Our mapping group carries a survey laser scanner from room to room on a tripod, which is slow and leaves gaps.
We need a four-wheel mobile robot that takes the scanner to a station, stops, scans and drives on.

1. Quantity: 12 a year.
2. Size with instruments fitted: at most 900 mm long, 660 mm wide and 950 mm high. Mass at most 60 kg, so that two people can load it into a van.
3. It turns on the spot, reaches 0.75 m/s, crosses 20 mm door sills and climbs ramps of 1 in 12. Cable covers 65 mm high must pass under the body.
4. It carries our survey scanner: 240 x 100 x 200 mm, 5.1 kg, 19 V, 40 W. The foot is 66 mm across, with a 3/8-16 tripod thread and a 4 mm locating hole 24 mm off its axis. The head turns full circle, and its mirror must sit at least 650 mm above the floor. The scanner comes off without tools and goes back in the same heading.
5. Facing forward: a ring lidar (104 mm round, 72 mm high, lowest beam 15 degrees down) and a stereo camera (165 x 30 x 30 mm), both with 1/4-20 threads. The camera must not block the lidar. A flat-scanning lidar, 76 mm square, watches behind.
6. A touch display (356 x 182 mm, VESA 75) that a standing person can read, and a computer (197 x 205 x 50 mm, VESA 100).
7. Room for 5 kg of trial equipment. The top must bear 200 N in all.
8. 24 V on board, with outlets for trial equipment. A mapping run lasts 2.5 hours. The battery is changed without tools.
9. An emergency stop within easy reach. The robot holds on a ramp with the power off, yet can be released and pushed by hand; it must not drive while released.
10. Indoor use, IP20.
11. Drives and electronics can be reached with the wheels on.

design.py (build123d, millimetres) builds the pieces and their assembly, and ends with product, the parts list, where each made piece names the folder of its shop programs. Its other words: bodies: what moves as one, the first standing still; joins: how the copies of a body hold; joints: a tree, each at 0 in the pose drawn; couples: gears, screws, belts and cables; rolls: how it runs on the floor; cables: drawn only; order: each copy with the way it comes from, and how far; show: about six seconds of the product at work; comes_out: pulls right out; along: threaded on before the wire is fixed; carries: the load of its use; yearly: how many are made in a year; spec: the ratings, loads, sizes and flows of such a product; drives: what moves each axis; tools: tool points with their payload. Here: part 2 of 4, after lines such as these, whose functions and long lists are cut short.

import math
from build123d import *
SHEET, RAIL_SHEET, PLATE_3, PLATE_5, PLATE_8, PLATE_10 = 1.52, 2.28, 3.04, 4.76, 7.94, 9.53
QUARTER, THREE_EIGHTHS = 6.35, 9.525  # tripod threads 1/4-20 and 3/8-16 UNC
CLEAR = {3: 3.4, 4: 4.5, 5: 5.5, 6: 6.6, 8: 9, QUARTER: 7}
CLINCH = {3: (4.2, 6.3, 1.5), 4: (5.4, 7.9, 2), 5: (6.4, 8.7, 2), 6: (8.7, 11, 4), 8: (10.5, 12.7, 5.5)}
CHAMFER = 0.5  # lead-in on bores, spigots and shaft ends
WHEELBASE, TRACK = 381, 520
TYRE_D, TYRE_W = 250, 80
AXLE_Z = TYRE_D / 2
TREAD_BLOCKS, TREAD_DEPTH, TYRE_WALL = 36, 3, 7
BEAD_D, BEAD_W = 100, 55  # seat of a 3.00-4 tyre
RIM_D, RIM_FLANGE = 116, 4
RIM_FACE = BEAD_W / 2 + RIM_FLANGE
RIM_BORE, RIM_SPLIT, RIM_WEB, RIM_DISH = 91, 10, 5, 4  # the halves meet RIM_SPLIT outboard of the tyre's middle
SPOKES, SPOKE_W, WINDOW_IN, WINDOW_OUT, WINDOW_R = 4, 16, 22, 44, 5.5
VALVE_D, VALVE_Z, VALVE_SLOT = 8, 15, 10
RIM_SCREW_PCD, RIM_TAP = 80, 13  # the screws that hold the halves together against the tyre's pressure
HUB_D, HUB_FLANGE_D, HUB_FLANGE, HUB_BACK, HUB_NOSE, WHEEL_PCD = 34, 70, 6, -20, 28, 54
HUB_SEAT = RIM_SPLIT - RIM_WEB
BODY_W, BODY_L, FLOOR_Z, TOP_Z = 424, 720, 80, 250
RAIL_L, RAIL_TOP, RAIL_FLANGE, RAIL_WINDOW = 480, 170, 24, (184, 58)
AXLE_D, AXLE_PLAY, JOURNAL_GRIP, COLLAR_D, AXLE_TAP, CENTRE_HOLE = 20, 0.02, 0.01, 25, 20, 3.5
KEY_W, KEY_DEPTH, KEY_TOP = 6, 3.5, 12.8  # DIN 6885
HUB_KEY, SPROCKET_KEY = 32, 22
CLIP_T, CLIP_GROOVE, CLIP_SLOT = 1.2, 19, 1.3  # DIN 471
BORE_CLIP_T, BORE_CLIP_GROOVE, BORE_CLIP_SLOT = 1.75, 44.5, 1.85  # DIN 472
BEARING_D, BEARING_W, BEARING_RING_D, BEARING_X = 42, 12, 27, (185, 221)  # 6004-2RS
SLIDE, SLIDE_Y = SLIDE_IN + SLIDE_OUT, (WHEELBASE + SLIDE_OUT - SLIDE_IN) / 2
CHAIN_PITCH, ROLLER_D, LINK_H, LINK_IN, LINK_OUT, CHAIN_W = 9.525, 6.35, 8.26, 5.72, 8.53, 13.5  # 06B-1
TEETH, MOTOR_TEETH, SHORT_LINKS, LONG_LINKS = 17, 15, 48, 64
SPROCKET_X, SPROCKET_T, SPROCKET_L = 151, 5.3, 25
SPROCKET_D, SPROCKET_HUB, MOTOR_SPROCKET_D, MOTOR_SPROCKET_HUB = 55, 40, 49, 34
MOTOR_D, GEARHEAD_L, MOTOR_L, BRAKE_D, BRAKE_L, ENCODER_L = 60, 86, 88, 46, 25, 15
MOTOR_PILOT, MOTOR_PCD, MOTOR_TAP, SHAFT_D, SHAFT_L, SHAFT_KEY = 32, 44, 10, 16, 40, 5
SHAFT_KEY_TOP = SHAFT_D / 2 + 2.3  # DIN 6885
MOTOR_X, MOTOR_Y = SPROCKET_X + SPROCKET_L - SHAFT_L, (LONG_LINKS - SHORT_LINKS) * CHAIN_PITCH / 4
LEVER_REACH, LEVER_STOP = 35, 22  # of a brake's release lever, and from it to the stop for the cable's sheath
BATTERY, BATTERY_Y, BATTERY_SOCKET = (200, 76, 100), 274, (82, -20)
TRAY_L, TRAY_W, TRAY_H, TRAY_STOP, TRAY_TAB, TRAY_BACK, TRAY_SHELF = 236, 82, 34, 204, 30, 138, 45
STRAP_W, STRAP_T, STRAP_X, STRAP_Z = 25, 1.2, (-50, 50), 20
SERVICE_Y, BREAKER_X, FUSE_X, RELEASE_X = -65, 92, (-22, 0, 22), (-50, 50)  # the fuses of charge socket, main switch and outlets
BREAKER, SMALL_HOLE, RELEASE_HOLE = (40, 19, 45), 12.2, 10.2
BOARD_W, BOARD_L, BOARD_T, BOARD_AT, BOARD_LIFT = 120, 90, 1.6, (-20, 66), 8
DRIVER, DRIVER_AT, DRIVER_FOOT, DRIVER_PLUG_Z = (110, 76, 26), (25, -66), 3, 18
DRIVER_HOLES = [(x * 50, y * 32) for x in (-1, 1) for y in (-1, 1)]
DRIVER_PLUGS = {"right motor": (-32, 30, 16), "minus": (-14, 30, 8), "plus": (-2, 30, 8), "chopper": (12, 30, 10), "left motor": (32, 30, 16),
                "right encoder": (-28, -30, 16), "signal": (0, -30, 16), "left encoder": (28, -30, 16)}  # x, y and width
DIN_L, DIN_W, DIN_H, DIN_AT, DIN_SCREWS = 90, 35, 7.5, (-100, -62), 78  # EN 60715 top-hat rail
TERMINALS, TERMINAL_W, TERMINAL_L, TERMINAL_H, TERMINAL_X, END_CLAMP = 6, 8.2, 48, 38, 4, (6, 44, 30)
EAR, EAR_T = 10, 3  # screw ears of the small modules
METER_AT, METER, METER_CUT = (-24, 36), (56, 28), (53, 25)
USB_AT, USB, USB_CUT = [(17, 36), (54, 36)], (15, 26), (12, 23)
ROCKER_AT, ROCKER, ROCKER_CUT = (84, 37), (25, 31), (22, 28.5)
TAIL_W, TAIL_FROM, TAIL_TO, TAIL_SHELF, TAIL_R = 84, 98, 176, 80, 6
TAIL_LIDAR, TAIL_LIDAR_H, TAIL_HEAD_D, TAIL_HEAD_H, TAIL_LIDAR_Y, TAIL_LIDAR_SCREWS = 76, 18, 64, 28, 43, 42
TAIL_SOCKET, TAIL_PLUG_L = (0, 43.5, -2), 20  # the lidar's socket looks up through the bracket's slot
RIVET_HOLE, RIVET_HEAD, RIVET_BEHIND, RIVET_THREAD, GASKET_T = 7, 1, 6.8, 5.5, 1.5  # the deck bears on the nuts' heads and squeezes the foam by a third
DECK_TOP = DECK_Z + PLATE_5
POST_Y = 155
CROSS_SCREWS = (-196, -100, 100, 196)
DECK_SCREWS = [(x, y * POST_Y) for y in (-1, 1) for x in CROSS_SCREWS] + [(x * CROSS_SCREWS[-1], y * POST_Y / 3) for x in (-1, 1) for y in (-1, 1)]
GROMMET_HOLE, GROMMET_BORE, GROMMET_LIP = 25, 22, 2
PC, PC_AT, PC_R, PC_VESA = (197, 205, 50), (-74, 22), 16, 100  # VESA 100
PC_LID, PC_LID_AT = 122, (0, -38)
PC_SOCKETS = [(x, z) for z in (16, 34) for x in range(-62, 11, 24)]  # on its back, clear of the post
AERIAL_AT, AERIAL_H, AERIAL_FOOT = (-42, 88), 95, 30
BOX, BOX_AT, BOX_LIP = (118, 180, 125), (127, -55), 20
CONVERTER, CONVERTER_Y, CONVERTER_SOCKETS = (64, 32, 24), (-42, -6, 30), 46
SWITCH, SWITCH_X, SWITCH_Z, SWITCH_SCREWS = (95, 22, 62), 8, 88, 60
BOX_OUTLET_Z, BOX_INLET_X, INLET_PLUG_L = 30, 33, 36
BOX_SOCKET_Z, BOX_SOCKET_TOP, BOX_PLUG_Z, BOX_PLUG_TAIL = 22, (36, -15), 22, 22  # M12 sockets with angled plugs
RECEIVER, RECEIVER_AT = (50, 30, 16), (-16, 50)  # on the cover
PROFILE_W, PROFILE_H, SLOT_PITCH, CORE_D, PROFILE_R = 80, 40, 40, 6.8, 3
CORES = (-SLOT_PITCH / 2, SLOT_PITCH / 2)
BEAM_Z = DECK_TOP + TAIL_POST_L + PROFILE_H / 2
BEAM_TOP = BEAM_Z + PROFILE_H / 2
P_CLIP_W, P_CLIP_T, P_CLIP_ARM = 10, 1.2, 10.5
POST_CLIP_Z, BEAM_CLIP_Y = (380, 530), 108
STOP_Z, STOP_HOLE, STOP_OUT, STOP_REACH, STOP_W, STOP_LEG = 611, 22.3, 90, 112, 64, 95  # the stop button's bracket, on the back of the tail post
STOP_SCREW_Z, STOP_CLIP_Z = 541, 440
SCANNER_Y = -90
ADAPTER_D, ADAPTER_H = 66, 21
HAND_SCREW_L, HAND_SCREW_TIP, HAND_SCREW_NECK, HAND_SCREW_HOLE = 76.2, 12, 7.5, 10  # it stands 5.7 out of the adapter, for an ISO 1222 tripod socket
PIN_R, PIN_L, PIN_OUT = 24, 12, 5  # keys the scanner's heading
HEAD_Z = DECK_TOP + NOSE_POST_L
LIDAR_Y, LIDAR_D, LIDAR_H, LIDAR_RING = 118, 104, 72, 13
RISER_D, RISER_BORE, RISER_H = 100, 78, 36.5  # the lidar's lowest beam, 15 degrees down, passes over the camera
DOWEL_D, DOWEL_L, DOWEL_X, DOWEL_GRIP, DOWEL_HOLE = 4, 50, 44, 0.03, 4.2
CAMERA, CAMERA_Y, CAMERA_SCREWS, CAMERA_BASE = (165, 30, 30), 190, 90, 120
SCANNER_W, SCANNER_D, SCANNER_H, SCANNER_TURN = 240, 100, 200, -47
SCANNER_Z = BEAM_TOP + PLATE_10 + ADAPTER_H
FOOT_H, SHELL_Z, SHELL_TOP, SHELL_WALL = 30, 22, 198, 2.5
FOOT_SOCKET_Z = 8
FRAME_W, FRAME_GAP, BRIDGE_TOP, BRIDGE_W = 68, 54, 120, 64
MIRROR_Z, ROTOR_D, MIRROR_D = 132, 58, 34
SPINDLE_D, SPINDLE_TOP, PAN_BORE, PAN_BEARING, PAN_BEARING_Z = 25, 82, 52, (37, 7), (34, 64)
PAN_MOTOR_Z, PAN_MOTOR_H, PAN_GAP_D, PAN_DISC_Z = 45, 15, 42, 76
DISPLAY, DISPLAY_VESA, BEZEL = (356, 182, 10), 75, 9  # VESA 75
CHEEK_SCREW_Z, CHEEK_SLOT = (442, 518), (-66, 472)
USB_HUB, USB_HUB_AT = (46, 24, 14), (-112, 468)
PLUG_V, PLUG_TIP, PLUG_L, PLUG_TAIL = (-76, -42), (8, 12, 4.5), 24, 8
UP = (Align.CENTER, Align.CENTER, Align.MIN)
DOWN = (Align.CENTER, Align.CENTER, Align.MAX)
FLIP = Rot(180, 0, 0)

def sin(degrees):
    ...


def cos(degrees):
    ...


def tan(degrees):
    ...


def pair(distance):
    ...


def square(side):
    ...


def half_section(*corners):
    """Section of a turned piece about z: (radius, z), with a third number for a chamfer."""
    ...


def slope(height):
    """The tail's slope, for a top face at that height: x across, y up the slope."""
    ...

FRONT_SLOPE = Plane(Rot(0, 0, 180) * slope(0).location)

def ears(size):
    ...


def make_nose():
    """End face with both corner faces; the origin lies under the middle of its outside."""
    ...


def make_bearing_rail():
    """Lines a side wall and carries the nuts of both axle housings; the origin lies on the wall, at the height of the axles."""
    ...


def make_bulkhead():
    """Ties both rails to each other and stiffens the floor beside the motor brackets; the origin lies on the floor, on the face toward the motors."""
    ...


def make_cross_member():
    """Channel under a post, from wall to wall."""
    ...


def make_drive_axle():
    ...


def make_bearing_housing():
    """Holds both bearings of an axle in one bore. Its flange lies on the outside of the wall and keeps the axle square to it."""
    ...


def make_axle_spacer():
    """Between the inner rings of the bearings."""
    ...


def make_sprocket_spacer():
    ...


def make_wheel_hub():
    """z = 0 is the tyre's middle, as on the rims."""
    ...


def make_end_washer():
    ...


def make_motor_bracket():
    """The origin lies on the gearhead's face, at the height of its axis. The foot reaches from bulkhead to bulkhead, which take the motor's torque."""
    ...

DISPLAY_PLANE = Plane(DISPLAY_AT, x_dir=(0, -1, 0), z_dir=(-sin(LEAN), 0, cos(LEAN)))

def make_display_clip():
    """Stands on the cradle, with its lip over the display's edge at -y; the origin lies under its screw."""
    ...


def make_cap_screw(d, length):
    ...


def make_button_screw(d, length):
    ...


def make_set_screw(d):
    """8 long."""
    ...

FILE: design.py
def make_nut(d, across, high):
    with BuildPart() as nut:
        with BuildSketch():
            RegularPolygon(across / 2, 6, major_radius=False)
            Circle(d / 2, mode=Mode.SUBTRACT)
        extrude(amount=high)
    return nut.part


def make_ring(bore, outside, high):
    with BuildPart() as ring:
        Cylinder(outside / 2, high, align=UP)
        Hole(bore / 2)
    return ring.part


def make_clinch_nut(d):
    hole, across, high = CLINCH[d]
    with BuildPart() as nut:
        Cylinder(across / 2, high, align=UP)
        Cylinder((hole + (0.09 if d == 8 else 0)) / 2, 0.9, align=DOWN)  # the largest has a knurled shank
        Hole(d / 2)
    return nut.part


def make_rivet_nut(grip):
    end = -grip - RIVET_BEHIND  # at its length as set, but without the collar that folds out behind the sheet
    with BuildPart() as nut:
        revolve(half_section((2.8, RIVET_HEAD), (2.8, end + RIVET_THREAD), (2.5, end + RIVET_THREAD), (2.5, end), (RIVET_HOLE / 2, end, 0.4), (RIVET_HOLE / 2, 0), (5, 0), (5, RIVET_HEAD)), Axis.Z)
    return nut.part


def make_slot_nut():
    """M6, for slot 8; it bears under the lips on z = 0."""
    flank = [(3.9, 1.2), (3.9, 0), (6.75, 0), (6.75, -4), (4.35, -6.4)]
    with BuildPart() as nut:
        with BuildSketch(Plane.YZ.offset(-8)):
            Polygon(*[(-y, z) for y, z in flank], *flank[::-1], align=None)
        extrude(amount=22)
        Hole(6 / 2)
    return nut.part


def make_hammer_nut():
    """M4, for slot 8, drawn turned; it bears under the lips on z = 0."""
    flank = [(3.9, 2.2), (3.9, 0), (9.5, 0), (9.5, -2.5), (7, -5)]
    with BuildPart() as nut:
        with BuildSketch(Plane.YZ):
            Polygon(*[(-y, z) for y, z in flank], *flank[::-1], align=None)
        extrude(amount=3.9, both=True)
        Hole(4 / 2)
    return nut.part


def make_p_clip(d):
    """The screw lies on the origin, and the cable runs along y."""
    with BuildPart() as clip:
        with BuildSketch(Plane.XZ):
            with Locations((-P_CLIP_ARM, 0)):
                Rectangle(P_CLIP_ARM + 5, 2 * P_CLIP_T, align=Align.MIN)
            with Locations((-P_CLIP_ARM, P_CLIP_T + d / 2)):
                Circle(d / 2 + P_CLIP_T)
                Circle(d / 2, mode=Mode.SUBTRACT)
        extrude(amount=P_CLIP_W / 2, both=True)
        fillet(clip.edges().filter_by(Axis.Z).group_by(Axis.X)[-1], 4)
        Hole(4.4 / 2)
    return clip.part


def make_dowel(length):
    with BuildPart() as dowel:
        Cylinder(DOWEL_D / 2, length, align=UP)
        chamfer(dowel.edges().filter_by(GeomType.CIRCLE), 0.4)
    return dowel.part


def make_thumb_screw():
    """M4 x 8, knurled, with a collar."""
    with BuildPart() as screw:
        revolve(half_section((0, -8), (2, -8, 0.4), (2, 0), (4, 0), (4, 6), (8, 6, 0.4), (8, 9.5, 0.4), (0, 9.5)), Axis.Z)
    return screw.part


def make_hand_screw():
    """Star knob under z = 0, whose collar spans both webs of the beam; necked shank and threaded tip."""
    tip = HAND_SCREW_L - HAND_SCREW_TIP
    with BuildPart() as screw:
        revolve(half_section((0, -18), (22, -18, 2), (22, -7, 2), (15, -7), (15, 0), (HAND_SCREW_NECK / 2, 0), (HAND_SCREW_NECK / 2, tip), (THREE_EIGHTHS / 2, tip), (THREE_EIGHTHS / 2, HAND_SCREW_L, 0.6), (0, HAND_SCREW_L)), Axis.Z)
        with PolarLocations(24, 6):
            Hole(7)
    return screw.part


def make_key(length):
    with BuildPart() as key:
        with BuildSketch():
            SlotOverall(length, KEY_W)
        extrude(amount=KEY_W)
    return key.part


def make_circlip():
    inner = CLIP_GROOVE / 2
    with BuildPart() as clip:
        with BuildSketch():
            with Locations((0, 0.5)):
                Circle(inner + 2.1)
            with Locations((0, -inner - 1)):
                RectangleRounded(11.6, 5.5, 1.5)
            Circle(inner, mode=Mode.SUBTRACT)
            Rectangle(3.6, 2 * inner, align=(Align.CENTER, Align.MAX), mode=Mode.SUBTRACT)
            with Locations([(x, -inner - 1.4) for x in pair(7.6)]):
                Circle(1, mode=Mode.SUBTRACT)
        extrude(amount=CLIP_T)
    return clip.part


def make_bore_clip():
    outer = BORE_CLIP_GROOVE / 2
    with BuildPart() as clip:
        with BuildSketch():
            Circle(outer)
            with Locations((0, -0.9)):
                Circle(outer - 3.2, mode=Mode.SUBTRACT)
            with Locations((0, 3.9 - outer)):
                RectangleRounded(17, 4, 1.5)
            Rectangle(6, outer, align=(Align.CENTER, Align.MAX), mode=Mode.SUBTRACT)
            with Locations([(x, 4 - outer) for x in pair(11.5)]):
                Circle(1.25, mode=Mode.SUBTRACT)
        extrude(amount=BORE_CLIP_T)
    return clip.part


def make_grommet(wall, cables=()):
    """Snap bush with a barb under the wall. cables: x, y and diameter of those that its membrane closes round."""
    r, bore = GROMMET_HOLE / 2, GROMMET_BORE / 2
    with BuildPart() as grommet:
        revolve(half_section((bore, -wall - 3), (r - 0.5, -wall - 3), (r + 0.5, -wall - 0.3), (r + 0.5, -wall), (r - 0.1, -wall), (r - 0.1, 0), (r + 2, 0), (r + 2, GROMMET_LIP, 0.8), (bore, GROMMET_LIP, 0.8)), Axis.Z)
        with PolarLocations(r, 6):  # slits that let the barbs give
            Box(6, 2, wall + 3, align=DOWN, mode=Mode.SUBTRACT)
        if cables:
            with BuildSketch():  # slit rubber, drawn in one with the bush
                Circle(bore + 0.5)
                for x, y, d in cables:
                    with Locations((x, y)):
                        Circle(d / 2 + 0.2, mode=Mode.SUBTRACT)
            extrude(amount=1)
    return grommet.part


# ---------------------------------------------------------------- bought parts of the drive


def make_bearing_outer_ring():
    with BuildPart() as ring:
        revolve(half_section((BEARING_RING_D / 2 + 0.05, 0), (BEARING_D / 2, 0, CHAMFER), (BEARING_D / 2, BEARING_W, CHAMFER), (BEARING_RING_D / 2 + 0.05, BEARING_W)), Axis.Z)
    return ring.part


def make_bearing_inner_ring():
    with BuildPart() as ring:
        revolve(half_section((AXLE_D / 2, 0, CHAMFER), (BEARING_RING_D / 2, 0), (BEARING_RING_D / 2, BEARING_W), (AXLE_D / 2, BEARING_W, CHAMFER)), Axis.Z)
    return ring.part


def pitch_radius(teeth):
    return CHAIN_PITCH / 2 / sin(180 / teeth)


def sprocket(teeth, tips, rows, hub, bore, key, key_top, screw):
    """rows: the heights at which teeth stand. A gap, the keyway and the set screw lie toward +x."""
    seat = 0.51 * ROLLER_D
    with BuildPart() as wheel:
        with BuildSketch(*[Plane.XY.offset(z) for z in rows]):
            Circle(tips / 2)
            with PolarLocations(pitch_radius(teeth), teeth):
                Circle(seat, mode=Mode.SUBTRACT)
                Polygon((-seat * sin(25), -seat * cos(25)), (4, -seat * cos(25) - (4 + seat * sin(25)) * tan(25)), (4, seat * cos(25) + (4 + seat * sin(25)) * tan(25)), (-seat * sin(25), seat * cos(25)), align=None, mode=Mode.SUBTRACT)
        extrude(amount=SPROCKET_T)
        Cylinder(hub / 2, SPROCKET_L, align=UP)
        Hole(bore / 2)
        with Locations((key_top / 2, 0)):
            Box(key_top, key, 3 * SPROCKET_L, mode=Mode.SUBTRACT)
        with Locations(Pos(0, 0, SPROCKET_L / 2) * Rot(0, 90, 0)):
            Cylinder(screw / 2, hub, align=UP, mode=Mode.SUBTRACT)
    return wheel.part


def make_sprocket():
    return sprocket(TEETH, SPROCKET_D, (0,), SPROCKET_HUB, AXLE_D, KEY_W, KEY_TOP, 6)


def make_motor_sprocket():
    return sprocket(MOTOR_TEETH, MOTOR_SPROCKET_D, (0, SPROCKET_L - SPROCKET_T), MOTOR_SPROCKET_HUB, SHAFT_D, SHAFT_KEY, SHAFT_KEY_TOP, 5)


def make_chain(count, centres, phase):
    """Closed loop of count links from the motor's sprocket, on the origin, to an axle's along +x. phase: 0 if a roller lies at each end of the loop, 0.5 if a link does."""
    def wrap(teeth, way):
        turns = [360 * (k + phase) / teeth for k in range(math.ceil(teeth / 4 - phase))]
        return [Vector(way * cos(a), sin(a)) * pitch_radius(teeth) for a in turns]

    first, last = wrap(MOTOR_TEETH, -1), [p + Vector(centres, 0) for p in wrap(TEETH, 1)[::-1]]
    run = count // 2 + (2 if phase == 0 else 1) - len(first) - len(last)
    half = [*first, *(first[-1] + (last[0] - first[-1]) * k / run for k in range(1, run)), *last]
    pins = half + [Vector(p.X, -p.Y) for p in half[::-1] if p.Y > 1]
    links = [Location((p + q) / 2, (0, 0, math.degrees(math.atan2(q.Y - p.Y, q.X - p.X)))) for p, q in zip(pins, pins[1:] + pins[:1])]
    with BuildPart() as chain:
        for places, start, thick in ((links[::2], LINK_IN / 2, (LINK_OUT - LINK_IN) / 2), (links[1::2], LINK_OUT / 2 + 0.1, 1.05)):
            with BuildSketch(Plane.XY.offset(start), Plane.XY.offset(-start - thick)):
                with Locations(places):
                    SlotCenterToCenter(CHAIN_PITCH, LINK_H)
            extrude(amount=thick)
        with Locations(pins):
            Cylinder(ROLLER_D / 2, LINK_IN)
        with Locations(pins):
            Cylinder(3.28 / 2, CHAIN_W)
    return chain.part


MOTOR_HOLES = [(MOTOR_PCD / 2 * cos(a), MOTOR_PCD / 2 * sin(a)) for a in range(45, 360, 90)]


def make_gearhead():
    with BuildPart() as gearhead:
        revolve(half_section((0, -GEARHEAD_L), (MOTOR_D / 2, -GEARHEAD_L, 1), (MOTOR_D / 2, 0, 1), (MOTOR_PILOT / 2, 0), (MOTOR_PILOT / 2, 4, CHAMFER), (SHAFT_D / 2 + 0.05, 4), (SHAFT_D / 2 + 0.05, -20), (0, -20)), Axis.Z)
        with Locations(MOTOR_HOLES):
            Hole(5 / 2, MOTOR_TAP)
    return gearhead.part


def can(d, start, length):
    with BuildPart() as body:
        revolve(half_section((0, -start - length), (d / 2, -start - length, 1.5), (d / 2, -start, 1), (0, -start)), Axis.Z)
    return body.part


def make_motor():
    with BuildPart() as motor:
        with BuildSketch(Plane.XY.offset(-GEARHEAD_L)) as frame:
            Rectangle(MOTOR_D, MOTOR_D)
            chamfer(frame.vertices(), 8)
        extrude(amount=-MOTOR_L)
        with Locations((MOTOR_D / 2 + 5, 0, 14 - GEARHEAD_L - MOTOR_L)):  # keyed socket
            Box(12, 20, 20)
    return motor.part


BRAKE_MIDDLE = GEARHEAD_L + MOTOR_L + BRAKE_L / 2


def make_motor_brake():
    """With a stop for the release cable's sheath on each side of the lever."""
    with BuildPart() as brake:
        add(can(BRAKE_D, GEARHEAD_L + MOTOR_L, BRAKE_L))
        with Locations([(x, 0, -BRAKE_MIDDLE) for x in pair(2 * LEVER_STOP - 3)]):
            Box(3, LEVER_REACH + 4, 10, align=(Align.CENTER, Align.MAX, Align.CENTER))
        with Locations(Pos(0, -LEVER_REACH, -BRAKE_MIDDLE) * Rot(0, 90, 0)):
            Hole(1.25)
    return brake.part


def make_brake_lever():
    """Turns the cam that lifts the brake's plate, and opens a switch."""
    with BuildPart() as lever:
        with Locations((0, 0, -BRAKE_MIDDLE)):
            Box(8, LEVER_REACH + 4, 6, align=(Align.CENTER, Align.MAX, Align.CENTER))
            Hole(BRAKE_D / 2)
    return lever.part


def make_motor_encoder():
    with BuildPart() as encoder:
        add(can(44, GEARHEAD_L + MOTOR_L + BRAKE_L, ENCODER_L))
        with Locations((0, 0, -GEARHEAD_L - MOTOR_L - BRAKE_L - ENCODER_L)):  # keyed socket
            Box(16, 8, 12, mode=Mode.SUBTRACT)
    return encoder.part


def make_motor_shaft():
    with BuildPart() as shaft:
        revolve(half_section((0, -20), (SHAFT_D / 2, -20), (SHAFT_D / 2, SHAFT_L, CHAMFER), (0, SHAFT_L)), Axis.Z)
        with BuildSketch(Plane.YZ.offset(SHAFT_D / 2 - 3)):
            with Locations((0, SHAFT_L - SPROCKET_L / 2 - 1)):
                SlotOverall(SPROCKET_L, SHAFT_KEY, rotation=90)
        extrude(amount=SHAFT_KEY)
    return shaft.part


def rim_window():
    """The opening between the spokes along +x and +y."""
    with BuildSketch() as window:
        Circle(WINDOW_OUT)
        Circle(WINDOW_IN, mode=Mode.SUBTRACT)
        with Locations((SPOKE_W / 2, SPOKE_W / 2)):
            Rectangle(WINDOW_OUT, WINDOW_OUT, align=Align.MIN, mode=Mode.INTERSECT)
        fillet(window.vertices(), WINDOW_R)
    return window.sketch


WHEEL_SCREWS, RIM_SCREWS = ([(pcd / 2 * cos(a), pcd / 2 * sin(a)) for a in range(0, 360, 360 // SPOKES)] for pcd in (WHEEL_PCD, RIM_SCREW_PCD))
OUTER_RIM_OUTLINE = [(HUB_D / 2, RIM_SPLIT, CHAMFER), (BEAD_D / 2, RIM_SPLIT, CHAMFER), (BEAD_D / 2, BEAD_W / 2), (RIM_D / 2, BEAD_W / 2, 1), (RIM_D / 2, RIM_FACE, 1),
                     (RIM_BORE / 2 + RIM_DISH, RIM_FACE), (RIM_BORE / 2, RIM_FACE - RIM_DISH), (HUB_D / 2, RIM_FACE - RIM_DISH, CHAMFER)]
INNER_RIM_OUTLINE = [(HUB_D / 2, RIM_SPLIT, CHAMFER), (BEAD_D / 2, RIM_SPLIT, CHAMFER), (BEAD_D / 2, -BEAD_W / 2), (RIM_D / 2, -BEAD_W / 2, 1), (RIM_D / 2, -RIM_FACE, 1),
                     (RIM_BORE / 2, -RIM_FACE, 1), (RIM_BORE / 2, HUB_SEAT, 1), (HUB_D / 2, HUB_SEAT, CHAMFER)]


def make_outer_rim():
    with BuildPart() as rim:
        revolve(half_section(*OUTER_RIM_OUTLINE), Axis.Z)
        window = rim_window()
        with BuildSketch():
            with PolarLocations(0, SPOKES):
                add(window)
            with PolarLocations(WHEEL_PCD / 2, SPOKES):
                Circle(8 / 2)
        extrude(amount=RIM_FACE, mode=Mode.SUBTRACT)
        with Locations([(x, y, RIM_SPLIT) for x, y in RIM_SCREWS]):
            Cylinder(5 / 2, RIM_TAP, align=UP, mode=Mode.SUBTRACT)
        with Locations(Rot(0, 0, 180 / SPOKES) * Pos(BEAD_D / 2, 0, RIM_SPLIT)):  # the valve's way
            Box(2 * (BEAD_D / 2 - WINDOW_OUT + 2), VALVE_SLOT, VALVE_SLOT, align=UP, mode=Mode.SUBTRACT)
    return rim.part


def make_inner_rim():
    with BuildPart() as rim:
        revolve(half_section(*INNER_RIM_OUTLINE), Axis.Z)
        window = rim_window()
        with BuildSketch():
            with PolarLocations(0, SPOKES):
                add(window)
            with PolarLocations(WHEEL_PCD / 2, SPOKES):
                Circle(CLEAR[8] / 2)
            with Locations(RIM_SCREWS):
                Circle(CLEAR[5] / 2)
        extrude(amount=RIM_SPLIT, mode=Mode.SUBTRACT)
    return rim.part


def tyre_section(inset):
    """The carcass, drawn that much under its skin."""
    with BuildSketch() as section:
        with Locations(((TYRE_D - TYRE_W) / 2, 0)):
            Circle(TYRE_W / 2 - inset)
        Rectangle(RIM_D / 2, TYRE_W, align=(Align.MIN, Align.CENTER), mode=Mode.SUBTRACT)
        with Locations((BEAD_D / 2, 0)):
            Rectangle((TYRE_D - TYRE_W - BEAD_D) / 2, BEAD_W - 2 * inset, align=(Align.MIN, Align.CENTER))
    return section.sketch


def tread_band(depth, z, width):
    """Section of a groove in the tread."""
    outside, floor = tyre_section(-1), tyre_section(depth)
    with BuildSketch() as band:
        with Locations((TYRE_D / 2 - 17, z)):
            Rectangle(20, width, align=(Align.MIN, Align.CENTER))
        add(outside, mode=Mode.INTERSECT)
        add(floor, mode=Mode.SUBTRACT)
    return band.sketch


def make_tyre():
    skin, room = tyre_section(0), tyre_section(TYRE_WALL)
    rings = [tread_band(TREAD_DEPTH, z, 2.5) for z in (-21, -7, 7, 21)]
    grooves = [Rot(0, 0, 2 + (1 + side) * 90 / TREAD_BLOCKS) * revolve(Plane.XZ * tread_band(TREAD_DEPTH - 0.5, side * (TYRE_W / 4 + 7), TYRE_W / 2), Axis.Z, 2.2) for side in (1, -1)]
    with BuildPart() as tyre:
        with BuildSketch(Plane.XZ):
            add(skin)
            add([room, *rings], mode=Mode.SUBTRACT)
        revolve(axis=Axis.Z)
        with PolarLocations(0, TREAD_BLOCKS):  # cross grooves, staggered from side to side
            add(grooves, mode=Mode.SUBTRACT)
    return tyre.part


def make_inner_tube():
    stem = (WINDOW_IN + WINDOW_OUT) / 2
    with BuildPart() as tube:
        with BuildSketch(Plane.XZ):
            add(tyre_section(TYRE_WALL + 0.3))
            with Locations((BEAD_D / 2, 0)):
                Rectangle(0.6, BEAD_W, mode=Mode.SUBTRACT)
            with BuildSketch(mode=Mode.PRIVATE) as air:
                add(tyre_section(TYRE_WALL + 1.8))
                with Locations((BEAD_D / 2, 0)):
                    Rectangle(3.6, BEAD_W, mode=Mode.SUBTRACT)
            add(air.sketch, mode=Mode.SUBTRACT)
        revolve(axis=Axis.Z)
        with Locations(Rot(0, 0, 180 / SPOKES) * Pos(stem, 0, VALVE_Z)):  # bent valve
            Cylinder(VALVE_D / 2, BEAD_D / 2 + 1.2 - stem, rotation=(0, 90, 0), align=UP)
            with Locations((0, 0, -VALVE_D / 2 - 0.5)):
                Cylinder(VALVE_D / 2 + 0.3, 16, align=UP)
    return tube.part


# ---------------------------------------------------------------- bought electrics


def block(size, radius=2):
    with BuildPart() as body:
        with BuildSketch():
            RectangleRounded(size[0], size[1], radius)
        extrude(amount=size[2])
        chamfer(body.faces().sort_by(Axis.Z)[-1].edges(), min(radius / 2, 1.5))
    return body.part


def make_battery():
    with BuildPart() as battery:
        with BuildSketch():
            RectangleRounded(BATTERY[0], BATTERY[1], 6)
        extrude(amount=BATTERY[2])
        with Locations((*BATTERY_SOCKET, BATTERY[2])):  # keyed power socket
            Box(20, 22, 12, align=UP)
    return battery.part


def make_battery_strap():
    top, side, out = SHEET + BATTERY[2], BATTERY[1] / 2, TRAY_W / 2
    slot = STRAP_Z + 2
    half = [(side, top), (side, slot - STRAP_T), (out + STRAP_T, slot - STRAP_T), (out + STRAP_T, top - 10), (out, top - 10), (out, slot), (side + STRAP_T, slot), (side + STRAP_T, top + STRAP_T)]
    with BuildPart() as strap:
        with BuildSketch(Plane.YZ):
            Polygon(*half, *[(-y, z) for y, z in half[::-1]], align=None)
        extrude(amount=STRAP_W / 2, both=True)
    return strap.part


def eared(size, screw):
    """A potted or cased unit with two screw ears."""
    case = block(size)
    with BuildPart() as unit:
        add(case)
        with BuildSketch():
            RectangleRounded(size[0] + 2 * EAR, 16, 4)
        extrude(amount=EAR_T)
        with Locations(ears(size)):
            Hole(CLEAR[screw] / 2)
    return unit.part


def make_module(size):
    case = eared(size, 3)
    with BuildPart() as module:
        add(case)
        with Locations((0, -size[1] / 2, size[2] / 2)):  # keyed socket
            Box(size[0] * 2 / 3, 8, 6, mode=Mode.SUBTRACT)
    return module.part


def make_radio_receiver():
    case = make_module(RECEIVER)
    with BuildPart() as receiver:
        add(case)
        with Locations(Pos(RECEIVER[0] / 2, -10, 10) * Rot(0, 90, 0)):  # aerial
            Cone(3, 2, 40, align=UP)
    return receiver.part


def make_converter():
    case = eared(CONVERTER, 4)
    with BuildPart() as converter:
        add(case)
        with Locations((0, 0, CONVERTER[2])):
            with GridLocations(6, 0, 5, 1):  # fins
                Box(3, CONVERTER[1], 8, mode=Mode.SUBTRACT)
            with GridLocations(CONVERTER_SOCKETS, 0, 2, 1):  # keyed sockets, in and out
                Box(8, 24, 8, mode=Mode.SUBTRACT)
    return converter.part


def make_motor_driver():
    w, l, h = DRIVER
    with BuildPart() as driver:
        add(block((w, l, DRIVER_FOOT), 1))
        Box(w - 22, l, DRIVER_PLUG_Z + 4, align=UP)
        with GridLocations(8, 0, 11, 1):  # fins
            Box(2, l - 32, h, align=UP)
        for x, y, width in DRIVER_PLUGS.values():  # keyed sockets, and the supply's terminals
            with Locations((x, y, DRIVER_PLUG_Z)):
                Box(width, 8, h, align=UP, mode=Mode.SUBTRACT)
        with Locations(DRIVER_HOLES):
            Hole(CLEAR[3] / 2)
    return driver.part


def make_battery_breaker():
    """Its neck stands through the shelf, whose top is z = 0."""
    with BuildPart() as breaker:
        with Locations((0, 0, -SHEET)):
            Box(*BREAKER, align=DOWN)
        revolve(half_section((0, -SHEET), (6, -SHEET), (6, 8, CHAMFER), (2.5, 8), (2.5, 5), (4, 5), (4, 2), (0, 2)), Axis.Z)
        with Locations([(x, -BREAKER[1] / 2, -30) for x in pair(20)]):  # terminals
            Box(8, 12, 8, mode=Mode.SUBTRACT)
    return breaker.part


def make_breaker_lever():
    with BuildPart() as lever:
        revolve(half_section((0, 2), (3.95, 2), (3.95, 4.95), (2.45, 4.95), (2.45, 9), (3.2, 22, 1), (0, 22)), Axis.Z)
    return lever.part


def make_fuse_holder():
    with BuildPart() as holder:
        revolve(half_section((0, -30), (5, -30), (5, -12), (6, -12), (6, 0), (7.5, 0), (7.5, 2.5), (6.5, 2.5), (6.5, 12, 1), (0, 12)), Axis.Z)
    return holder.part


def make_release_body():
    with BuildPart() as body:
        revolve(half_section((0, -24), (3.5, -24), (3.5, -12), (5, -12), (5, 0), (7.5, 0), (7.5, 3, CHAMFER), (2.5, 3), (2.5, 1), (3.5, 1), (3.5, -10), (0, -10)), Axis.Z)
    return body.part


def make_release_knob():
    with BuildPart() as knob:
        revolve(half_section((0, -10), (3.45, -10), (3.45, -8), (2.45, -8), (2.45, 14), (11, 16, 1), (11, 23, 2), (0, 23)), Axis.Z)
    return knob.part


def make_top_hat_rail():
    half = [(12.5, 1), (12.5, DIN_H), (DIN_W / 2, DIN_H), (DIN_W / 2, DIN_H - 1), (13.5, DIN_H - 1), (13.5, 0)]
    with BuildPart() as rail:
        with BuildSketch(Plane.YZ):
            Polygon(*half[::-1], *[(-y, z) for y, z in half], align=None)
        extrude(amount=DIN_L / 2, both=True)
        with GridLocations(DIN_SCREWS, 0, 2, 1):
            Hole(CLEAR[3] / 2)
    return rail.part


def make_rail_block(width, length, high, poles):
    """Terminals or, without poles, an end clamp, with a foot that grips the top-hat rail."""
    with BuildPart() as row:
        with BuildSketch(Plane.YZ):
            Polygon((-length / 2, 3.5), (length / 2, 3.5), (length / 2, 0.7 * high), (length / 4, high), (-length / 4, high), (-length / 2, 0.7 * high), align=None)
            Rectangle(28, DIN_H, align=(Align.CENTER, Align.MIN), mode=Mode.SUBTRACT)
            with Locations((0, DIN_H - 0.5)):
                Rectangle(DIN_W, 1, mode=Mode.SUBTRACT)
        extrude(amount=width / 2, both=True)
        if poles:
            with Locations((0, 0, high / 2)):
                with GridLocations(width / poles, length, poles, 2):  # wire entries
                    Box(5.5, 16, 6, mode=Mode.SUBTRACT)
        with Locations((0, 0, high)):
            with GridLocations(width / (poles or 1), length / 3, poles or 1, 2):  # screw wells
                Hole(2.2, 6)
    return row.part


def snap_in(rim, cut, depth):
    """A housing that snaps into the switch panel."""
    end = cut[1] / 2
    with BuildPart() as housing:
        add(block((*rim, 2.2), 1))
        Box(cut[0] - 0.3, cut[1] - 0.3, depth, align=DOWN)
        with BuildSketch(Plane.YZ):
            Polygon((end - 0.2, -SHEET), (end - 0.2, -10), (end + 0.5, -SHEET - 0.5), (end + 0.5, -SHEET), align=None)
            mirror(about=Plane.YZ)
        extrude(amount=cut[0] / 4, both=True)
    return housing.part


def make_battery_meter():
    with BuildPart() as meter:
        add(snap_in(METER, METER_CUT, 18))
        with Locations((0, 0, 2.2)):
            Box(METER[0] - 10, METER[1] - 9, 1.2, mode=Mode.SUBTRACT)
    return meter.part


def make_usb_socket():
    with BuildPart() as socket:
        add(snap_in(USB, USB_CUT, 22))
        Box(PLUG_TIP[2], PLUG_TIP[1], 18, mode=Mode.SUBTRACT)
        with Locations((-0.7, 0, -9)):  # tongue
            Box(1.8, 10.8, 9, align=UP)
    return socket.part


def make_rocker_housing():
    with BuildPart() as housing:
        add(snap_in(ROCKER, ROCKER_CUT, 17))
        Box(ROCKER_CUT[0] - 5, ROCKER_CUT[1] - 7, 6, mode=Mode.SUBTRACT)
        with Locations((0, 0, -17)):
            with GridLocations(11, 10, 2, 2):  # tabs
                Box(6.3, 0.8, 9, align=DOWN)
    return housing.part


def make_rocker():
    end = (ROCKER_CUT[1] - 7) / 2
    with BuildPart() as rocker:
        with BuildSketch(Plane.YZ):
            Polygon((-end, -3), (end, -3), (end, 3), (0, 3.3), (-end, 6.5), align=None)
        extrude(amount=(ROCKER_CUT[0] - 5) / 2, both=True)
    return rocker.part


def make_stop_body():
    with BuildPart() as body:
        revolve(half_section((0, -13), (11, -13), (11, 0), (14.75, 0), (14.75, 11, 1.2), (9, 11), (9, 4), (0, 4)), Axis.Z)
    return body.part


def make_stop_head():
    with BuildPart() as head:
        with Locations((0, 0, 20)):
            Cylinder(15, 19, align=UP)
        fillet(head.edges().group_by(Axis.Z)[-1], 6)
        with Locations((0, 0, 4)):
            Cylinder(8.95, 17, align=UP)
    return head.part


def make_stop_contacts():
    with BuildPart() as contacts:
        with Locations((0, 0, -13)):
            Box(28, 28, 8, align=DOWN)
        with Locations((0, 0, -21)):
            with GridLocations(10, 0, 2, 1):
                Box(9.7, 38, 26, align=DOWN)
        with Locations((0, 0, -39)):
            with GridLocations(10, 38, 2, 2):  # wire entries
                Box(4.5, 12, 4.5, mode=Mode.SUBTRACT)
    return contacts.part


def make_round_socket(d, poles, pins):
    """GX16 or GX12, with pins or, for an outlet, with sleeves sunk in the insert; its flange lies behind the panel, on z = 0."""
    r, insert = d / 2, 1 if pins else 10
    with BuildPart() as socket:
        revolve(half_section((0, -7.5), (r, -7.5), (r, -2.5), (r + 1.5, -2.5), (r + 1.5, 0), (r, 0), (r, 11.5, 0.4), (r - 1.4, 11.5), (r - 1.4, insert), (0, insert)), Axis.Z)
        with PolarLocations(r / 2 - 0.5, poles, 45):
            Cylinder(1, 10, align=UP, mode=Mode.ADD if pins else Mode.SUBTRACT)
    return socket.part


def make_socket_cap(d):
    with BuildPart() as cap:
        revolve(half_section((d / 2, 0), (d / 2 + 2.4, 0), (d / 2 + 2.4, 9.5, 1.2), (0, 9.5), (0, 8), (d / 2, 8)), Axis.Z)
    return cap.part


def make_inlet_plug():
    """GX16; its coupling ring stands on z = 0."""
    with BuildPart() as plug:
        revolve(half_section((8, 0), (9.3, 0), (9.3, 9, 0.6), (7.5, 9), (7.5, 26), (5, INLET_PLUG_L), (0, INLET_PLUG_L), (0, 8), (8, 8)), Axis.Z)
    return plug.part

def make_box_socket():
    with BuildPart() as socket:
        add(make_nut(7, 15, 3))
        revolve(half_section((0, -9), (6, -9), (6, 12, 0.4), (4.5, 12), (4.5, 3), (0, 3)), Axis.Z)
    return socket.part


def make_box_plug():
    """Angled, with its lead toward +x; it shares the socket's origin."""
    with BuildPart() as plug:
        revolve(half_section((6, 4), (7.5, 4), (7.5, 14), (6, 15), (6, BOX_PLUG_Z + 6, 2), (0, BOX_PLUG_Z + 6), (0, 12), (6, 12)), Axis.Z)
        with Locations(Pos(0, 0, BOX_PLUG_Z) * Rot(0, 90, 0)):
            Cone(4.5, 3.5, BOX_PLUG_TAIL, align=UP)
    return plug.part


def make_lidar_plug():
    with BuildPart() as plug:
        revolve(half_section((0, -8), (3.02, -8, 0.4), (3.02, 0), (4.5, 0), (4.5, 12), (3, TAIL_PLUG_L), (0, TAIL_PLUG_L)), Axis.Z)  # gripped by the socket's springs
    return plug.part


def make_reset_button():
    with BuildPart() as button:
        revolve(half_section((0, -18), (5, -18), (5, -12), (6, -12), (6, 0), (7, 0), (7, 1.5, 0.6), (4.4, 1.5), (4.4, 0.8), (4.1, 0.8), (4.1, 1.8), (0, 1.8)), Axis.Z)
    return button.part


def make_tail_lidar():
    """Hangs from z = 0, with its head down."""
    with BuildPart() as lidar:
        with BuildSketch():
            RectangleRounded(TAIL_LIDAR, TAIL_LIDAR, 6)
        extrude(amount=-TAIL_LIDAR_H)
        add(can(TAIL_HEAD_D, TAIL_LIDAR_H - 1, TAIL_HEAD_H + 1))
        fillet(lidar.edges().group_by(Axis.Z)[0], 2)
        with Locations((0, -TAIL_HEAD_D / 2, -TAIL_LIDAR_H - TAIL_HEAD_H / 2)):  # optical window
            Box(30, 9, 9, mode=Mode.SUBTRACT)
        with Locations(square(TAIL_LIDAR_SCREWS)):
            Hole(3 / 2, 7)
        with Locations(TAIL_SOCKET):
            Box(12, 2 * TAIL_SOCKET[1] - TAIL_LIDAR, 14, align=DOWN)
            Hole(3, 8)
    return lidar.part


def make_computer_lid():
    with BuildPart() as lid:
        with Locations((*PC_LID_AT, PC[2] - 1)):
            add(block((PC_LID, PC_LID, 2), 6))
    return lid.part


def make_computer_window():
    with BuildPart() as window:
        with Locations((PC_LID_AT[0], 1 - PC[1] / 2, PC[2] - 16)):
            Box(PC_LID - 8, 2, 22)
    return window.part


def make_computer():
    lid, window = make_computer_lid(), make_computer_window()
    with BuildPart() as case:
        add(block(PC, PC_R))
        add([lid, window], mode=Mode.SUBTRACT)
        with Locations(square(PC_VESA)):
            Cylinder(4 / 2, 7, align=UP, mode=Mode.SUBTRACT)
        with Locations([Pos(x, PC[1] / 2, z) * Rot(0, 0, 90) for x, z in PC_SOCKETS]):
            Box(*PLUG_TIP, align=(Align.MAX, Align.CENTER, Align.CENTER), mode=Mode.SUBTRACT)
        with Locations((PC[0] / 2, 0, 25)):  # vents
            with GridLocations(0, 9, 1, 15):
                Box(6, 4, 28, mode=Mode.SUBTRACT)
    return case.part


def make_aerial():
    with BuildPart() as aerial:
        revolve(half_section((0, 0), (AERIAL_FOOT / 2, 0), (AERIAL_FOOT / 2, 7), (5, 16), (4.5, 40), (3.5, AERIAL_H, 1.5), (0, AERIAL_H)), Axis.Z)
    return aerial.part


def make_network_switch():
    """Its back lies on y = 0, and its ports look down."""
    with BuildPart() as switch:
        Box(*SWITCH, align=(Align.CENTER, Align.MAX, Align.CENTER))
        with Locations((0, -SWITCH[1] / 2, -SWITCH[2] / 2)):
            with GridLocations(16, 0, 5, 1):
                Box(12, 10, 28, mode=Mode.SUBTRACT)
        with Locations([Pos(x, 0, 0) * Rot(-90, 0, 0) for x in pair(SWITCH_SCREWS)]):
            Hole(3 / 2, 6)
    return switch.part


def make_gamepad():
    with BuildPart() as horn:
        Cone(19, 15, 74, align=UP)
        fillet(horn.edges().group_by(Axis.Z)[-1], 12)
    grip = horn.part
    with BuildPart() as pad:
        with BuildSketch():
            with Locations((0, 4)):
                RectangleRounded(100, 48, 8)
        extrude(amount=28)
        fillet(pad.edges().group_by(Axis.Z)[-1], 4)
        for s in (1, -1):
            with Locations(Pos(s * 45, 8, 17) * Rot(0, 0, s * 16) * Rot(90, 0, 0)):
                add(grip)
            with Locations((s * 45, 8, 4)):
                add(block((52, 52, 32), 25.9))
            with Locations((s * 23, -20, 6)):
                add(block((34, 34, 26), 16.9))
            with Locations((s * 45, 32, 8)):
                add(block((24, 20, 23), 4))
        split(bisect_by=Plane.XY)
        with Locations([(x, -20, 32) for x in pair(46)]):  # sticks
            Cylinder(4.5, 8, align=UP)
            with Locations((0, 0, 8)):
                Cylinder(9.5, 4, align=UP)
        with Locations((45, 8, 36)):  # keys
            with PolarLocations(12.5, 4):
                Cylinder(5, 3, align=UP)
        with Locations((-45, 8, 36)):
            Box(28, 9, 3, align=UP)
            Box(9, 28, 3, align=UP)
    return pad.part


# ---------------------------------------------------------------- bought sensors and display


def make_lidar_base():
    with BuildPart() as base:
        revolve(half_section((0, 0), (LIDAR_D / 2, 0, 1), (LIDAR_D / 2, LIDAR_RING, 1), (0, LIDAR_RING)), Axis.Z)
        Cylinder(QUARTER / 2, 10, align=UP, mode=Mode.SUBTRACT)
        with GridLocations(2 * DOWEL_X, 0, 2, 1):
            Cylinder(DOWEL_D / 2 + 0.05, 6, align=UP, mode=Mode.SUBTRACT)
    return base.part


def make_lidar_window():
    with BuildPart() as window:
        with Locations((0, 0, LIDAR_RING)):
            Cylinder(LIDAR_D / 2 - 1, LIDAR_H - 2 * LIDAR_RING, align=UP)
    return window.part


def make_lidar_cap():
    with BuildPart() as cap:
        with Locations((0, 0, LIDAR_H)):
            Cylinder(LIDAR_D / 2, LIDAR_RING, align=DOWN)
        fillet(cap.edges().group_by(Axis.Z)[-1], 4)
    return cap.part


def make_camera_core():
    """Black body with its two lenses toward +y."""
    w, l, h = CAMERA
    with BuildPart() as core:
        with BuildSketch(Plane.YZ):
            with Locations((4, h / 2)):
                RectangleRounded(l - 8, h - 7, 4)
        extrude(amount=w / 2, both=True)
        with Locations([Pos(x, l / 2, h / 2) * Rot(-90, 0, 0) for x in pair(CAMERA_BASE)]):
            CounterSinkHole(4, 6.5, 3)
        with Locations([(x, 0) for x in pair(CAMERA_SCREWS)]):
            Cylinder(6.5, 9, align=UP, mode=Mode.SUBTRACT)
    return core.part


def make_camera_case():
    w, l, h = CAMERA
    with BuildPart() as case:
        with BuildSketch(Plane.YZ):
            with Locations((0, h / 2)):
                RectangleRounded(l, h, 4)
            with Locations((8, h / 2)):
                RectangleRounded(l, h - 7, 4, mode=Mode.SUBTRACT)
        extrude(amount=w / 2, both=True)
        with Locations([(x, 0) for x in pair(CAMERA_SCREWS)]):
            Cylinder(6.5, 9, align=UP)
            Cylinder(QUARTER / 2, 7, align=UP, mode=Mode.SUBTRACT)
    return case.part


def make_display_glass(room=0):
    with BuildPart() as glass:
        with Locations((0, 0, DISPLAY[2])):
            Box(DISPLAY[0] - 2 * (BEZEL - room), DISPLAY[1] - 2 * (BEZEL - room), 1.1, align=DOWN)
    return glass.part


def make_display():
    glass = make_display_glass(room=1.1)
    with BuildPart() as case:
        add(block(DISPLAY, 2))
        add(glass, mode=Mode.SUBTRACT)
        with Locations(square(DISPLAY_VESA)):
            Cylinder(4 / 2, 7, align=UP, mode=Mode.SUBTRACT)
        with Locations([(DISPLAY[0] / 2, v, DISPLAY[2] / 2) for v in PLUG_V]):
            Box(*PLUG_TIP, align=(Align.MAX, Align.CENTER, Align.CENTER), mode=Mode.SUBTRACT)
    return case.part


def make_plug():
    with BuildPart() as plug:
        Box(PLUG_TIP[0], PLUG_TIP[1] + 0.04, PLUG_TIP[2] + 0.04, align=(Align.MAX, Align.CENTER, Align.CENTER))  # gripped by the socket's springs
        Box(PLUG_TIP[0], PLUG_TIP[1] - 0.8, PLUG_TIP[2] - 0.8, align=(Align.MAX, Align.CENTER, Align.CENTER), mode=Mode.SUBTRACT)
        with BuildSketch(Plane.YZ):
            RectangleRounded(17, 9, 3)
        extrude(amount=PLUG_L)
        Cylinder(3.5, PLUG_L + PLUG_TAIL, rotation=(0, 90, 0), align=UP)
    return plug.part


def make_usb_hub():
    with BuildPart() as hub:
        add(block(USB_HUB, 4))
        with Locations((0, -USB_HUB[1] / 2, USB_HUB[2] / 2)):
            with GridLocations(18, 0, 2, 1):
                Box(13, 16, 5.7, mode=Mode.SUBTRACT)
    return hub.part


# The scanner is bought whole. z is its pan axis, x its mirror axis, and its foot stands on z = 0.

ON_MIRROR_AXIS = Pos(0, 0, MIRROR_Z) * Rot(0, 90, 0)
MIRROR_FACE = Plane((0, 0, MIRROR_Z), x_dir=(1, -1, 0), z_dir=(-1, -1, 0))


def tower_outline(low, inset=0):
    with BuildSketch() as outline:
        with Locations((0, low + inset)):
            Rectangle(SCANNER_D - 2 * inset, SHELL_TOP - low - 2 * inset, align=(Align.CENTER, Align.MIN))
        fillet(outline.vertices().group_by(Axis.Y)[-1], 28 - inset)
        fillet(outline.vertices().group_by(Axis.Y)[0], 11 - inset)
    return Plane.YZ * outline.sketch


def make_scanner_foot():
    with BuildPart() as foot:
        revolve(half_section((THREE_EIGHTHS / 2, 0), (ADAPTER_D / 2, 0, 1), (ADAPTER_D / 2, FOOT_H - 0.5, 1), (SPINDLE_D / 2 + 2, FOOT_H - 0.5), (SPINDLE_D / 2 + 2, PAN_BEARING_Z[0]), (SPINDLE_D / 2, PAN_BEARING_Z[0]),
                             (SPINDLE_D / 2, SPINDLE_TOP), (6.25, SPINDLE_TOP), (6.25, 18), (0, 18), (0, 14), (THREE_EIGHTHS / 2, 14)), Axis.Z)
        with Locations(Pos(0, ADAPTER_D / 2, FOOT_SOCKET_Z) * Rot(-90, 0, 0)):  # power socket
            Hole(4, 10)
        with Locations((0, -PIN_R)):  # for the adapter's pin
            Cylinder(DOWEL_D / 2 + 0.05, PIN_OUT + 1, align=UP, mode=Mode.SUBTRACT)
    return foot.part


def make_scanner_frame():
    """Two walls and the bridge between them."""
    wall = tower_outline(FOOT_H)
    with BuildPart() as frame:
        extrude(wall, FRAME_W / 2, both=True)
        with BuildSketch(Plane.YZ):
            low = FOOT_H + 12
            Polygon((SCANNER_D / 2 + 1, low - 4), (SCANNER_D / 2 + 1, SCANNER_H), (-SCANNER_D / 2 - 1, SCANNER_H), (-SCANNER_D / 2 - 1, low - 4), (-BRIDGE_W / 2, BRIDGE_TOP), (BRIDGE_W / 2, BRIDGE_TOP), align=None)
            with Locations((0, MIRROR_Z)):
                Circle(ROTOR_D / 2 + 2)
        extrude(amount=FRAME_GAP / 2, both=True, mode=Mode.SUBTRACT)
        with BuildSketch(Plane.XY.offset(SHELL_TOP)):  # lugs over the shells
            with Locations((FRAME_W / 2 - 3, 0)):
                Circle(18)
                Circle(13, mode=Mode.SUBTRACT)
            Rectangle(FRAME_GAP, SCANNER_D, mode=Mode.SUBTRACT)
            mirror(about=Plane.YZ)
        extrude(amount=SCANNER_H - SHELL_TOP)
        seat, top = PAN_BEARING[0] / 2, SPINDLE_TOP + 14
        revolve(half_section((0, FOOT_H), (seat, FOOT_H), (seat, PAN_MOTOR_Z - 2), (PAN_BORE / 2, PAN_MOTOR_Z - 2), (PAN_BORE / 2, PAN_BEARING_Z[1] - 2), (seat, PAN_BEARING_Z[1] - 2),
                             (seat, PAN_DISC_Z - 4), (PAN_BORE / 2, PAN_DISC_Z - 4), (PAN_BORE / 2, top), (0, top)), Axis.Z, mode=Mode.SUBTRACT)
        with Locations(ON_MIRROR_AXIS):
            Cylinder(4.5, FRAME_W, align=UP, mode=Mode.SUBTRACT)
            Cylinder(MIRROR_D / 2 + 1, FRAME_W, align=DOWN, mode=Mode.SUBTRACT)
        with Locations(Pos(0, 0, top - 6) * Rot(0, 90, 0)):  # way for the slip ring's leads
            Cylinder(4, FRAME_W, mode=Mode.SUBTRACT)
    return frame.part


def make_scanner_shell():
    deep = (SCANNER_W - FRAME_W) / 2
    skin, room = tower_outline(SHELL_Z), tower_outline(SHELL_Z, SHELL_WALL)
    with BuildPart() as shell:
        extrude(Pos(FRAME_W / 2, 0, 0) * skin, deep, dir=(1, 0, 0))
        fillet(shell.faces().sort_by(Axis.X)[-1].edges(), 9)
        with BuildPart(mode=Mode.SUBTRACT) as hollow:
            extrude(Pos(FRAME_W / 2, 0, 0) * room, deep - SHELL_WALL, dir=(1, 0, 0))
            fillet(hollow.faces().sort_by(Axis.X)[-1].edges(), 9 - SHELL_WALL)
        with Locations((SCANNER_W / 2, 0, 75)):  # recess of the touch screen, or of the battery's door
            Box(1.6, 56, 72, mode=Mode.SUBTRACT)
    return shell.part


def make_mirror():
    with BuildPart() as mirror_:
        with BuildSketch(MIRROR_FACE):
            Ellipse(MIRROR_D / 2 / cos(45), MIRROR_D / 2)
        extrude(amount=-2)
    return mirror_.part


def make_mirror_rotor():
    glass = make_mirror()
    with BuildPart() as rotor:
        with Locations(ON_MIRROR_AXIS):
            Cylinder(ROTOR_D / 2, FRAME_GAP - 2)
        split(bisect_by=MIRROR_FACE, keep=Keep.BOTTOM)
        add(glass, mode=Mode.SUBTRACT)
        with Locations(ON_MIRROR_AXIS * Pos(0, 0, FRAME_GAP / 2 - 2)):
            Cylinder(4, 58, align=UP)
    return rotor.part


def make_mirror_motor():
    """Brushless motor with the shaft's bearings, and the encoder behind it."""
    with BuildPart() as motor:
        with Locations(ON_MIRROR_AXIS * Pos(0, 0, FRAME_W / 2)):
            Cylinder(32, 5, align=UP)
            Cylinder(24, 38, align=UP)
            Cylinder(19, 52, align=UP)
            Cylinder(4.03, 49, align=UP, mode=Mode.SUBTRACT)
    return motor.part


def make_laser_module():
    """Laser, receiver and their lens."""
    with BuildPart() as laser:
        with Locations(ON_MIRROR_AXIS * Pos(0, 0, -FRAME_W / 2)):
            Cylinder(MIRROR_D / 2 + 1, 6, align=UP)
            Cylinder(28, 30, align=DOWN)
            Box(50, 64, 66, align=DOWN)
    return laser.part


def make_scanner_battery():
    with BuildPart() as battery:
        with Locations((FRAME_W / 2, 0, FOOT_H + 6)):
            Box(70, 78, 42, align=(Align.MIN, Align.CENTER, Align.MIN))
    return battery.part


def make_scanner_board():
    with BuildPart() as board:
        with Locations((-FRAME_W / 2, 0, FOOT_H + 30)):  # processor and both motor drivers
            with GridLocations(0, 70, 1, 2):
                Box(10, 5, 44, align=(Align.MAX, Align.CENTER, Align.CENTER))
            with Locations((-10, 0, 0)):
                Box(1.6, 84, 54, align=(Align.MAX, Align.CENTER, Align.CENTER))
                Box(6, 26, 26, align=(Align.MAX, Align.CENTER, Align.CENTER))
    return board.part


def make_pan_read_head():
    with BuildPart() as head:
        with Locations((0, 0, PAN_DISC_Z + 2.5)):
            Cylinder(PAN_BORE / 2, 5, align=UP)
        with Locations((0, PAN_BORE / 2, PAN_DISC_Z)):
            Box(14, 20, 20, mode=Mode.INTERSECT)
    return head.part


# ---------------------------------------------------------------- places

SIDES = [Rot(0, 0, 0), Rot(0, 0, 180)]  # right, left: the same drive, turned about


def across(x, y, way=1):
    """On each side, a frame at the height of the axles with z outward and x along the robot."""
    return [side * Plane((x, y, AXLE_Z), x_dir=(0, way, 0), z_dir=(1, 0, 0)).location for side in SIDES]


AXLES, HOUSING_SEATS = ([at for side in zip(across(0, y), across(0, -y)) for at in side] for y in (WHEELBASE / 2, SLIDE_Y))
WHEELS = [at * Pos(0, 0, TRACK / 2) for at in AXLES]
BEARINGS = [at * Pos(0, 0, x) for at in AXLES for x in BEARING_X]
SPROCKETS = [at * (Pos(0, 0, SPROCKET_X + SPROCKET_L) * FLIP if n % 2 else Pos(0, 0, SPROCKET_X)) for n, at in enumerate(AXLES)]
MOTORS = across(MOTOR_X, MOTOR_Y)
MOTOR_SHAFTS = [at * Rot(0, 0, 180) for at in MOTORS]
MOTOR_SPROCKETS = [at * Pos(0, 0, SPROCKET_X - MOTOR_X) for at in MOTOR_SHAFTS]
BRACKETS = [side * Pos(MOTOR_X, 0, AXLE_Z) for side in SIDES]
ORIGIN, TRAY, SHELF = Pos(), Pos(0, BATTERY_Y, FLOOR_Z + SHEET), Pos(0, 0, RAIL_TOP)
BREAKER_AT = TRAY * Pos(BREAKER_X, SERVICE_Y, TRAY_BACK)
FUSES, RELEASES = ([TRAY * Pos(x, SERVICE_Y, TRAY_BACK) for x in places] for places in (FUSE_X, RELEASE_X))
LID = Pos(0, 0, TOP_Z) * FRONT_SLOPE.location
ON_SHELF = SHELF * Pos(0, 0, SHEET)
BOARD = SHELF * Pos(*BOARD_AT, BOARD_LIFT)
DIN_RAIL = ON_SHELF * Pos(*DIN_AT)
TAIL = slope(TOP_Z).location
TAIL_BRACKET = Pos((TAIL * Pos(0, -TAIL_TO)).position)
UNDER_BRACKET = TAIL_BRACKET * Pos(0, -TAIL_LIDAR_Y)
ON_DECK = Pos(0, 0, DECK_TOP)
COMPUTER, POWER_BOX = ON_DECK * Pos(*PC_AT), ON_DECK * Pos(*BOX_AT)
BOX_BACK = POWER_BOX * Pos(0, BOX[1] / 2) * Rot(-90, 0, 0)
BOX_SIDES = [POWER_BOX * side * Plane.YZ.offset(BOX[0] / 2).location for side in SIDES]
BOX_INLET = BOX_BACK * Pos(BOX_INLET_X, -BOX_OUTLET_Z)
BOX_SOCKETS = [POWER_BOX * Pos(0, -BOX[1] / 2, BOX_SOCKET_Z) * Rot(90, 0, 180), POWER_BOX * Pos(*BOX_SOCKET_TOP, BOX[2]) * Rot(0, 0, -110)]  # for the scanner and the tail lidar
RADIO = POWER_BOX * Pos(*RECEIVER_AT, BOX[2]) * Rot(0, 0, 180)
PC_PLUGS = [COMPUTER * Pos(x, PC[1] / 2, z) * Rot(0, 0, 90) for x, z in PC_SOCKETS]
NETWORK = POWER_BOX * Pos(SWITCH_X, BOX[1] / 2 - SHEET, SWITCH_Z)
ADAPTER = Pos(0, SCANNER_Y, BEAM_TOP + PLATE_10)
RISER, STEREO = Pos(0, LIDAR_Y, HEAD_Z + PLATE_8), Pos(0, CAMERA_Y, HEAD_Z + PLATE_8)
LIDAR = RISER * Pos(0, 0, RISER_H)
SCREEN = DISPLAY_PLANE.location
DISPLAY_PLUGS = [SCREEN * Pos(DISPLAY[0] / 2, v, DISPLAY[2] / 2) for v in PLUG_V]
CHEEK_SCREWS = [Pos(CORES[0], POST_Y, z) * Rot(turn, 0, 0) * Pos(0, 0, PROFILE_H / 2) for turn in (90, -90) for z in CHEEK_SCREW_Z]
POST_CLIPS = [*(Plane((PROFILE_W / 2, -POST_Y, z), x_dir=(0, -1, 0), z_dir=(1, 0, 0)).location for z in POST_CLIP_Z),
              Plane((-PROFILE_W / 2, -POST_Y, STOP_CLIP_Z), x_dir=(0, 1, 0), z_dir=(-1, 0, 0)).location]  # the last holds the stop button's lead
STOP_BACK = Pos(0, -POST_Y - PROFILE_H / 2, STOP_Z)
STOP_BUTTON = STOP_BACK * Pos(0, -STOP_OUT)
STOP_SCREWS = [Pos(x, -POST_Y, STOP_SCREW_Z) * Rot(90, 0, 0) * Pos(0, 0, PROFILE_H / 2) for x in CORES]
BEAM_CLIP = Plane((-PROFILE_W / 2, BEAM_CLIP_Y, BEAM_Z), x_dir=(0, -1, 0), z_dir=(-1, 0, 0)).location
LONG_RIVETS, SHORT_RIVETS = DECK_SCREWS[:2 * len(CROSS_SCREWS)], DECK_SCREWS[2 * len(CROSS_SCREWS):]  # through hood and cross member; through the hood alone
SCANNER = Pos(0, SCANNER_Y, SCANNER_Z) * Rot(0, 0, SCANNER_TURN)


def on(frames, places, z=0, turn=ORIGIN):
    """Those places, at height z, in each of the frames."""
    return [frame * Pos(x, y, z) * turn for frame in (frames if isinstance(frames, list) else [frames]) for x, y in places]


def on_tail(place, height=SHEET):
    return TAIL * Pos(place[0], -place[1], height)


def in_keyway(axle_at, middle):
    return axle_at * Pos(AXLE_D / 2 - KEY_DEPTH, 0, middle) * Rot(0, 90, 0)


PAD_PLUG = on_tail(USB_AT[1], SHEET + 2.2) * Rot(0, -90, 0)

if __name__ == "__main__":
    nose, rail, bulkhead, cross_member = make_nose(), make_bearing_rail(), make_bulkhead(), make_cross_member()
    drive_axle, housing, spacer, sprocket_spacer = make_drive_axle(), make_bearing_housing(), make_axle_spacer(), make_sprocket_spacer()
    hub, inner_rim, outer_rim, tyre, tube, end_washer = make_wheel_hub(), make_inner_rim(), make_outer_rim(), make_tyre(), make_inner_tube(), make_end_washer()
    outer_ring, inner_ring, circlip, bore_clip = make_bearing_outer_ring(), make_bearing_inner_ring(), make_circlip(), make_bore_clip()
    axle_sprocket, motor_sprocket, hub_key, sprocket_key = make_sprocket(), make_motor_sprocket(), make_key(HUB_KEY), make_key(SPROCKET_KEY)
    short_chain, long_chain = make_chain(SHORT_LINKS, WHEELBASE / 2 - MOTOR_Y, 0), make_chain(LONG_LINKS, WHEELBASE / 2 + MOTOR_Y, 0.5)
    gearhead, motor, brake, lever, encoder, shaft = make_gearhead(), make_motor(), make_motor_brake(), make_brake_lever(), make_motor_encoder(), make_motor_shaft()
    bracket, clip, strap, grommet = make_motor_bracket(), make_display_clip(), make_battery_strap(), make_grommet(SHEET)
    fuse_holder, release_body, release_knob, thumb_screw = make_fuse_holder(), make_release_body(), make_release_knob(), make_thumb_screw()
    usb_socket, socket, socket_cap, box_socket, box_plug = make_usb_socket(), make_round_socket(16, 4, False), make_socket_cap(16), make_box_socket(), make_box_plug()
    socket_nut, small_socket_nut, neck_nut, release_nut = make_nut(16, 19, 3), make_nut(12, 15, 3), make_nut(12, 14, 2), make_nut(10, 14, 3)
    converter, plug, shell, end_clamp = make_converter(), make_plug(), make_scanner_shell(), make_rail_block(*END_CLAMP, 0)
    long_rivet, short_rivet, hammer_nut, post_clip = make_rivet_nut(2 * SHEET), make_rivet_nut(SHEET), make_hammer_nut(), make_p_clip(4)
    slot_nut, board_standoff, dowel = make_slot_nut(), make_ring(3, CLINCH[3][0], BOARD_LIFT), make_dowel(DOWEL_L)
    washer_6, washer_8 = make_ring(6.4, 12, 1.6), make_ring(8.4, 16, 1.6)
    pan_inner, pan_outer = make_ring(SPINDLE_D, 30, PAN_BEARING[1]), make_ring(30.1, *PAN_BEARING)
    set_screw = {d: make_set_screw(d) for d in (5, 6)}
    clinch = {d: make_clinch_nut(d) for d in CLINCH}
    cap = {size: make_cap_screw(*size) for size in ((3, 8), (4, 10), (4, 12), (QUARTER, 12.7), (5, 12), (5, 16), (8, 16), (8, 25), (8, 45))}
    button = {size: make_button_screw(*size) for size in ((3, 6), (3, 8), (4, 6), (4, 10), (4, 12), (5, 6), (6, 12), (6, 16), (6, 20), (8, 20), (8, 25))}
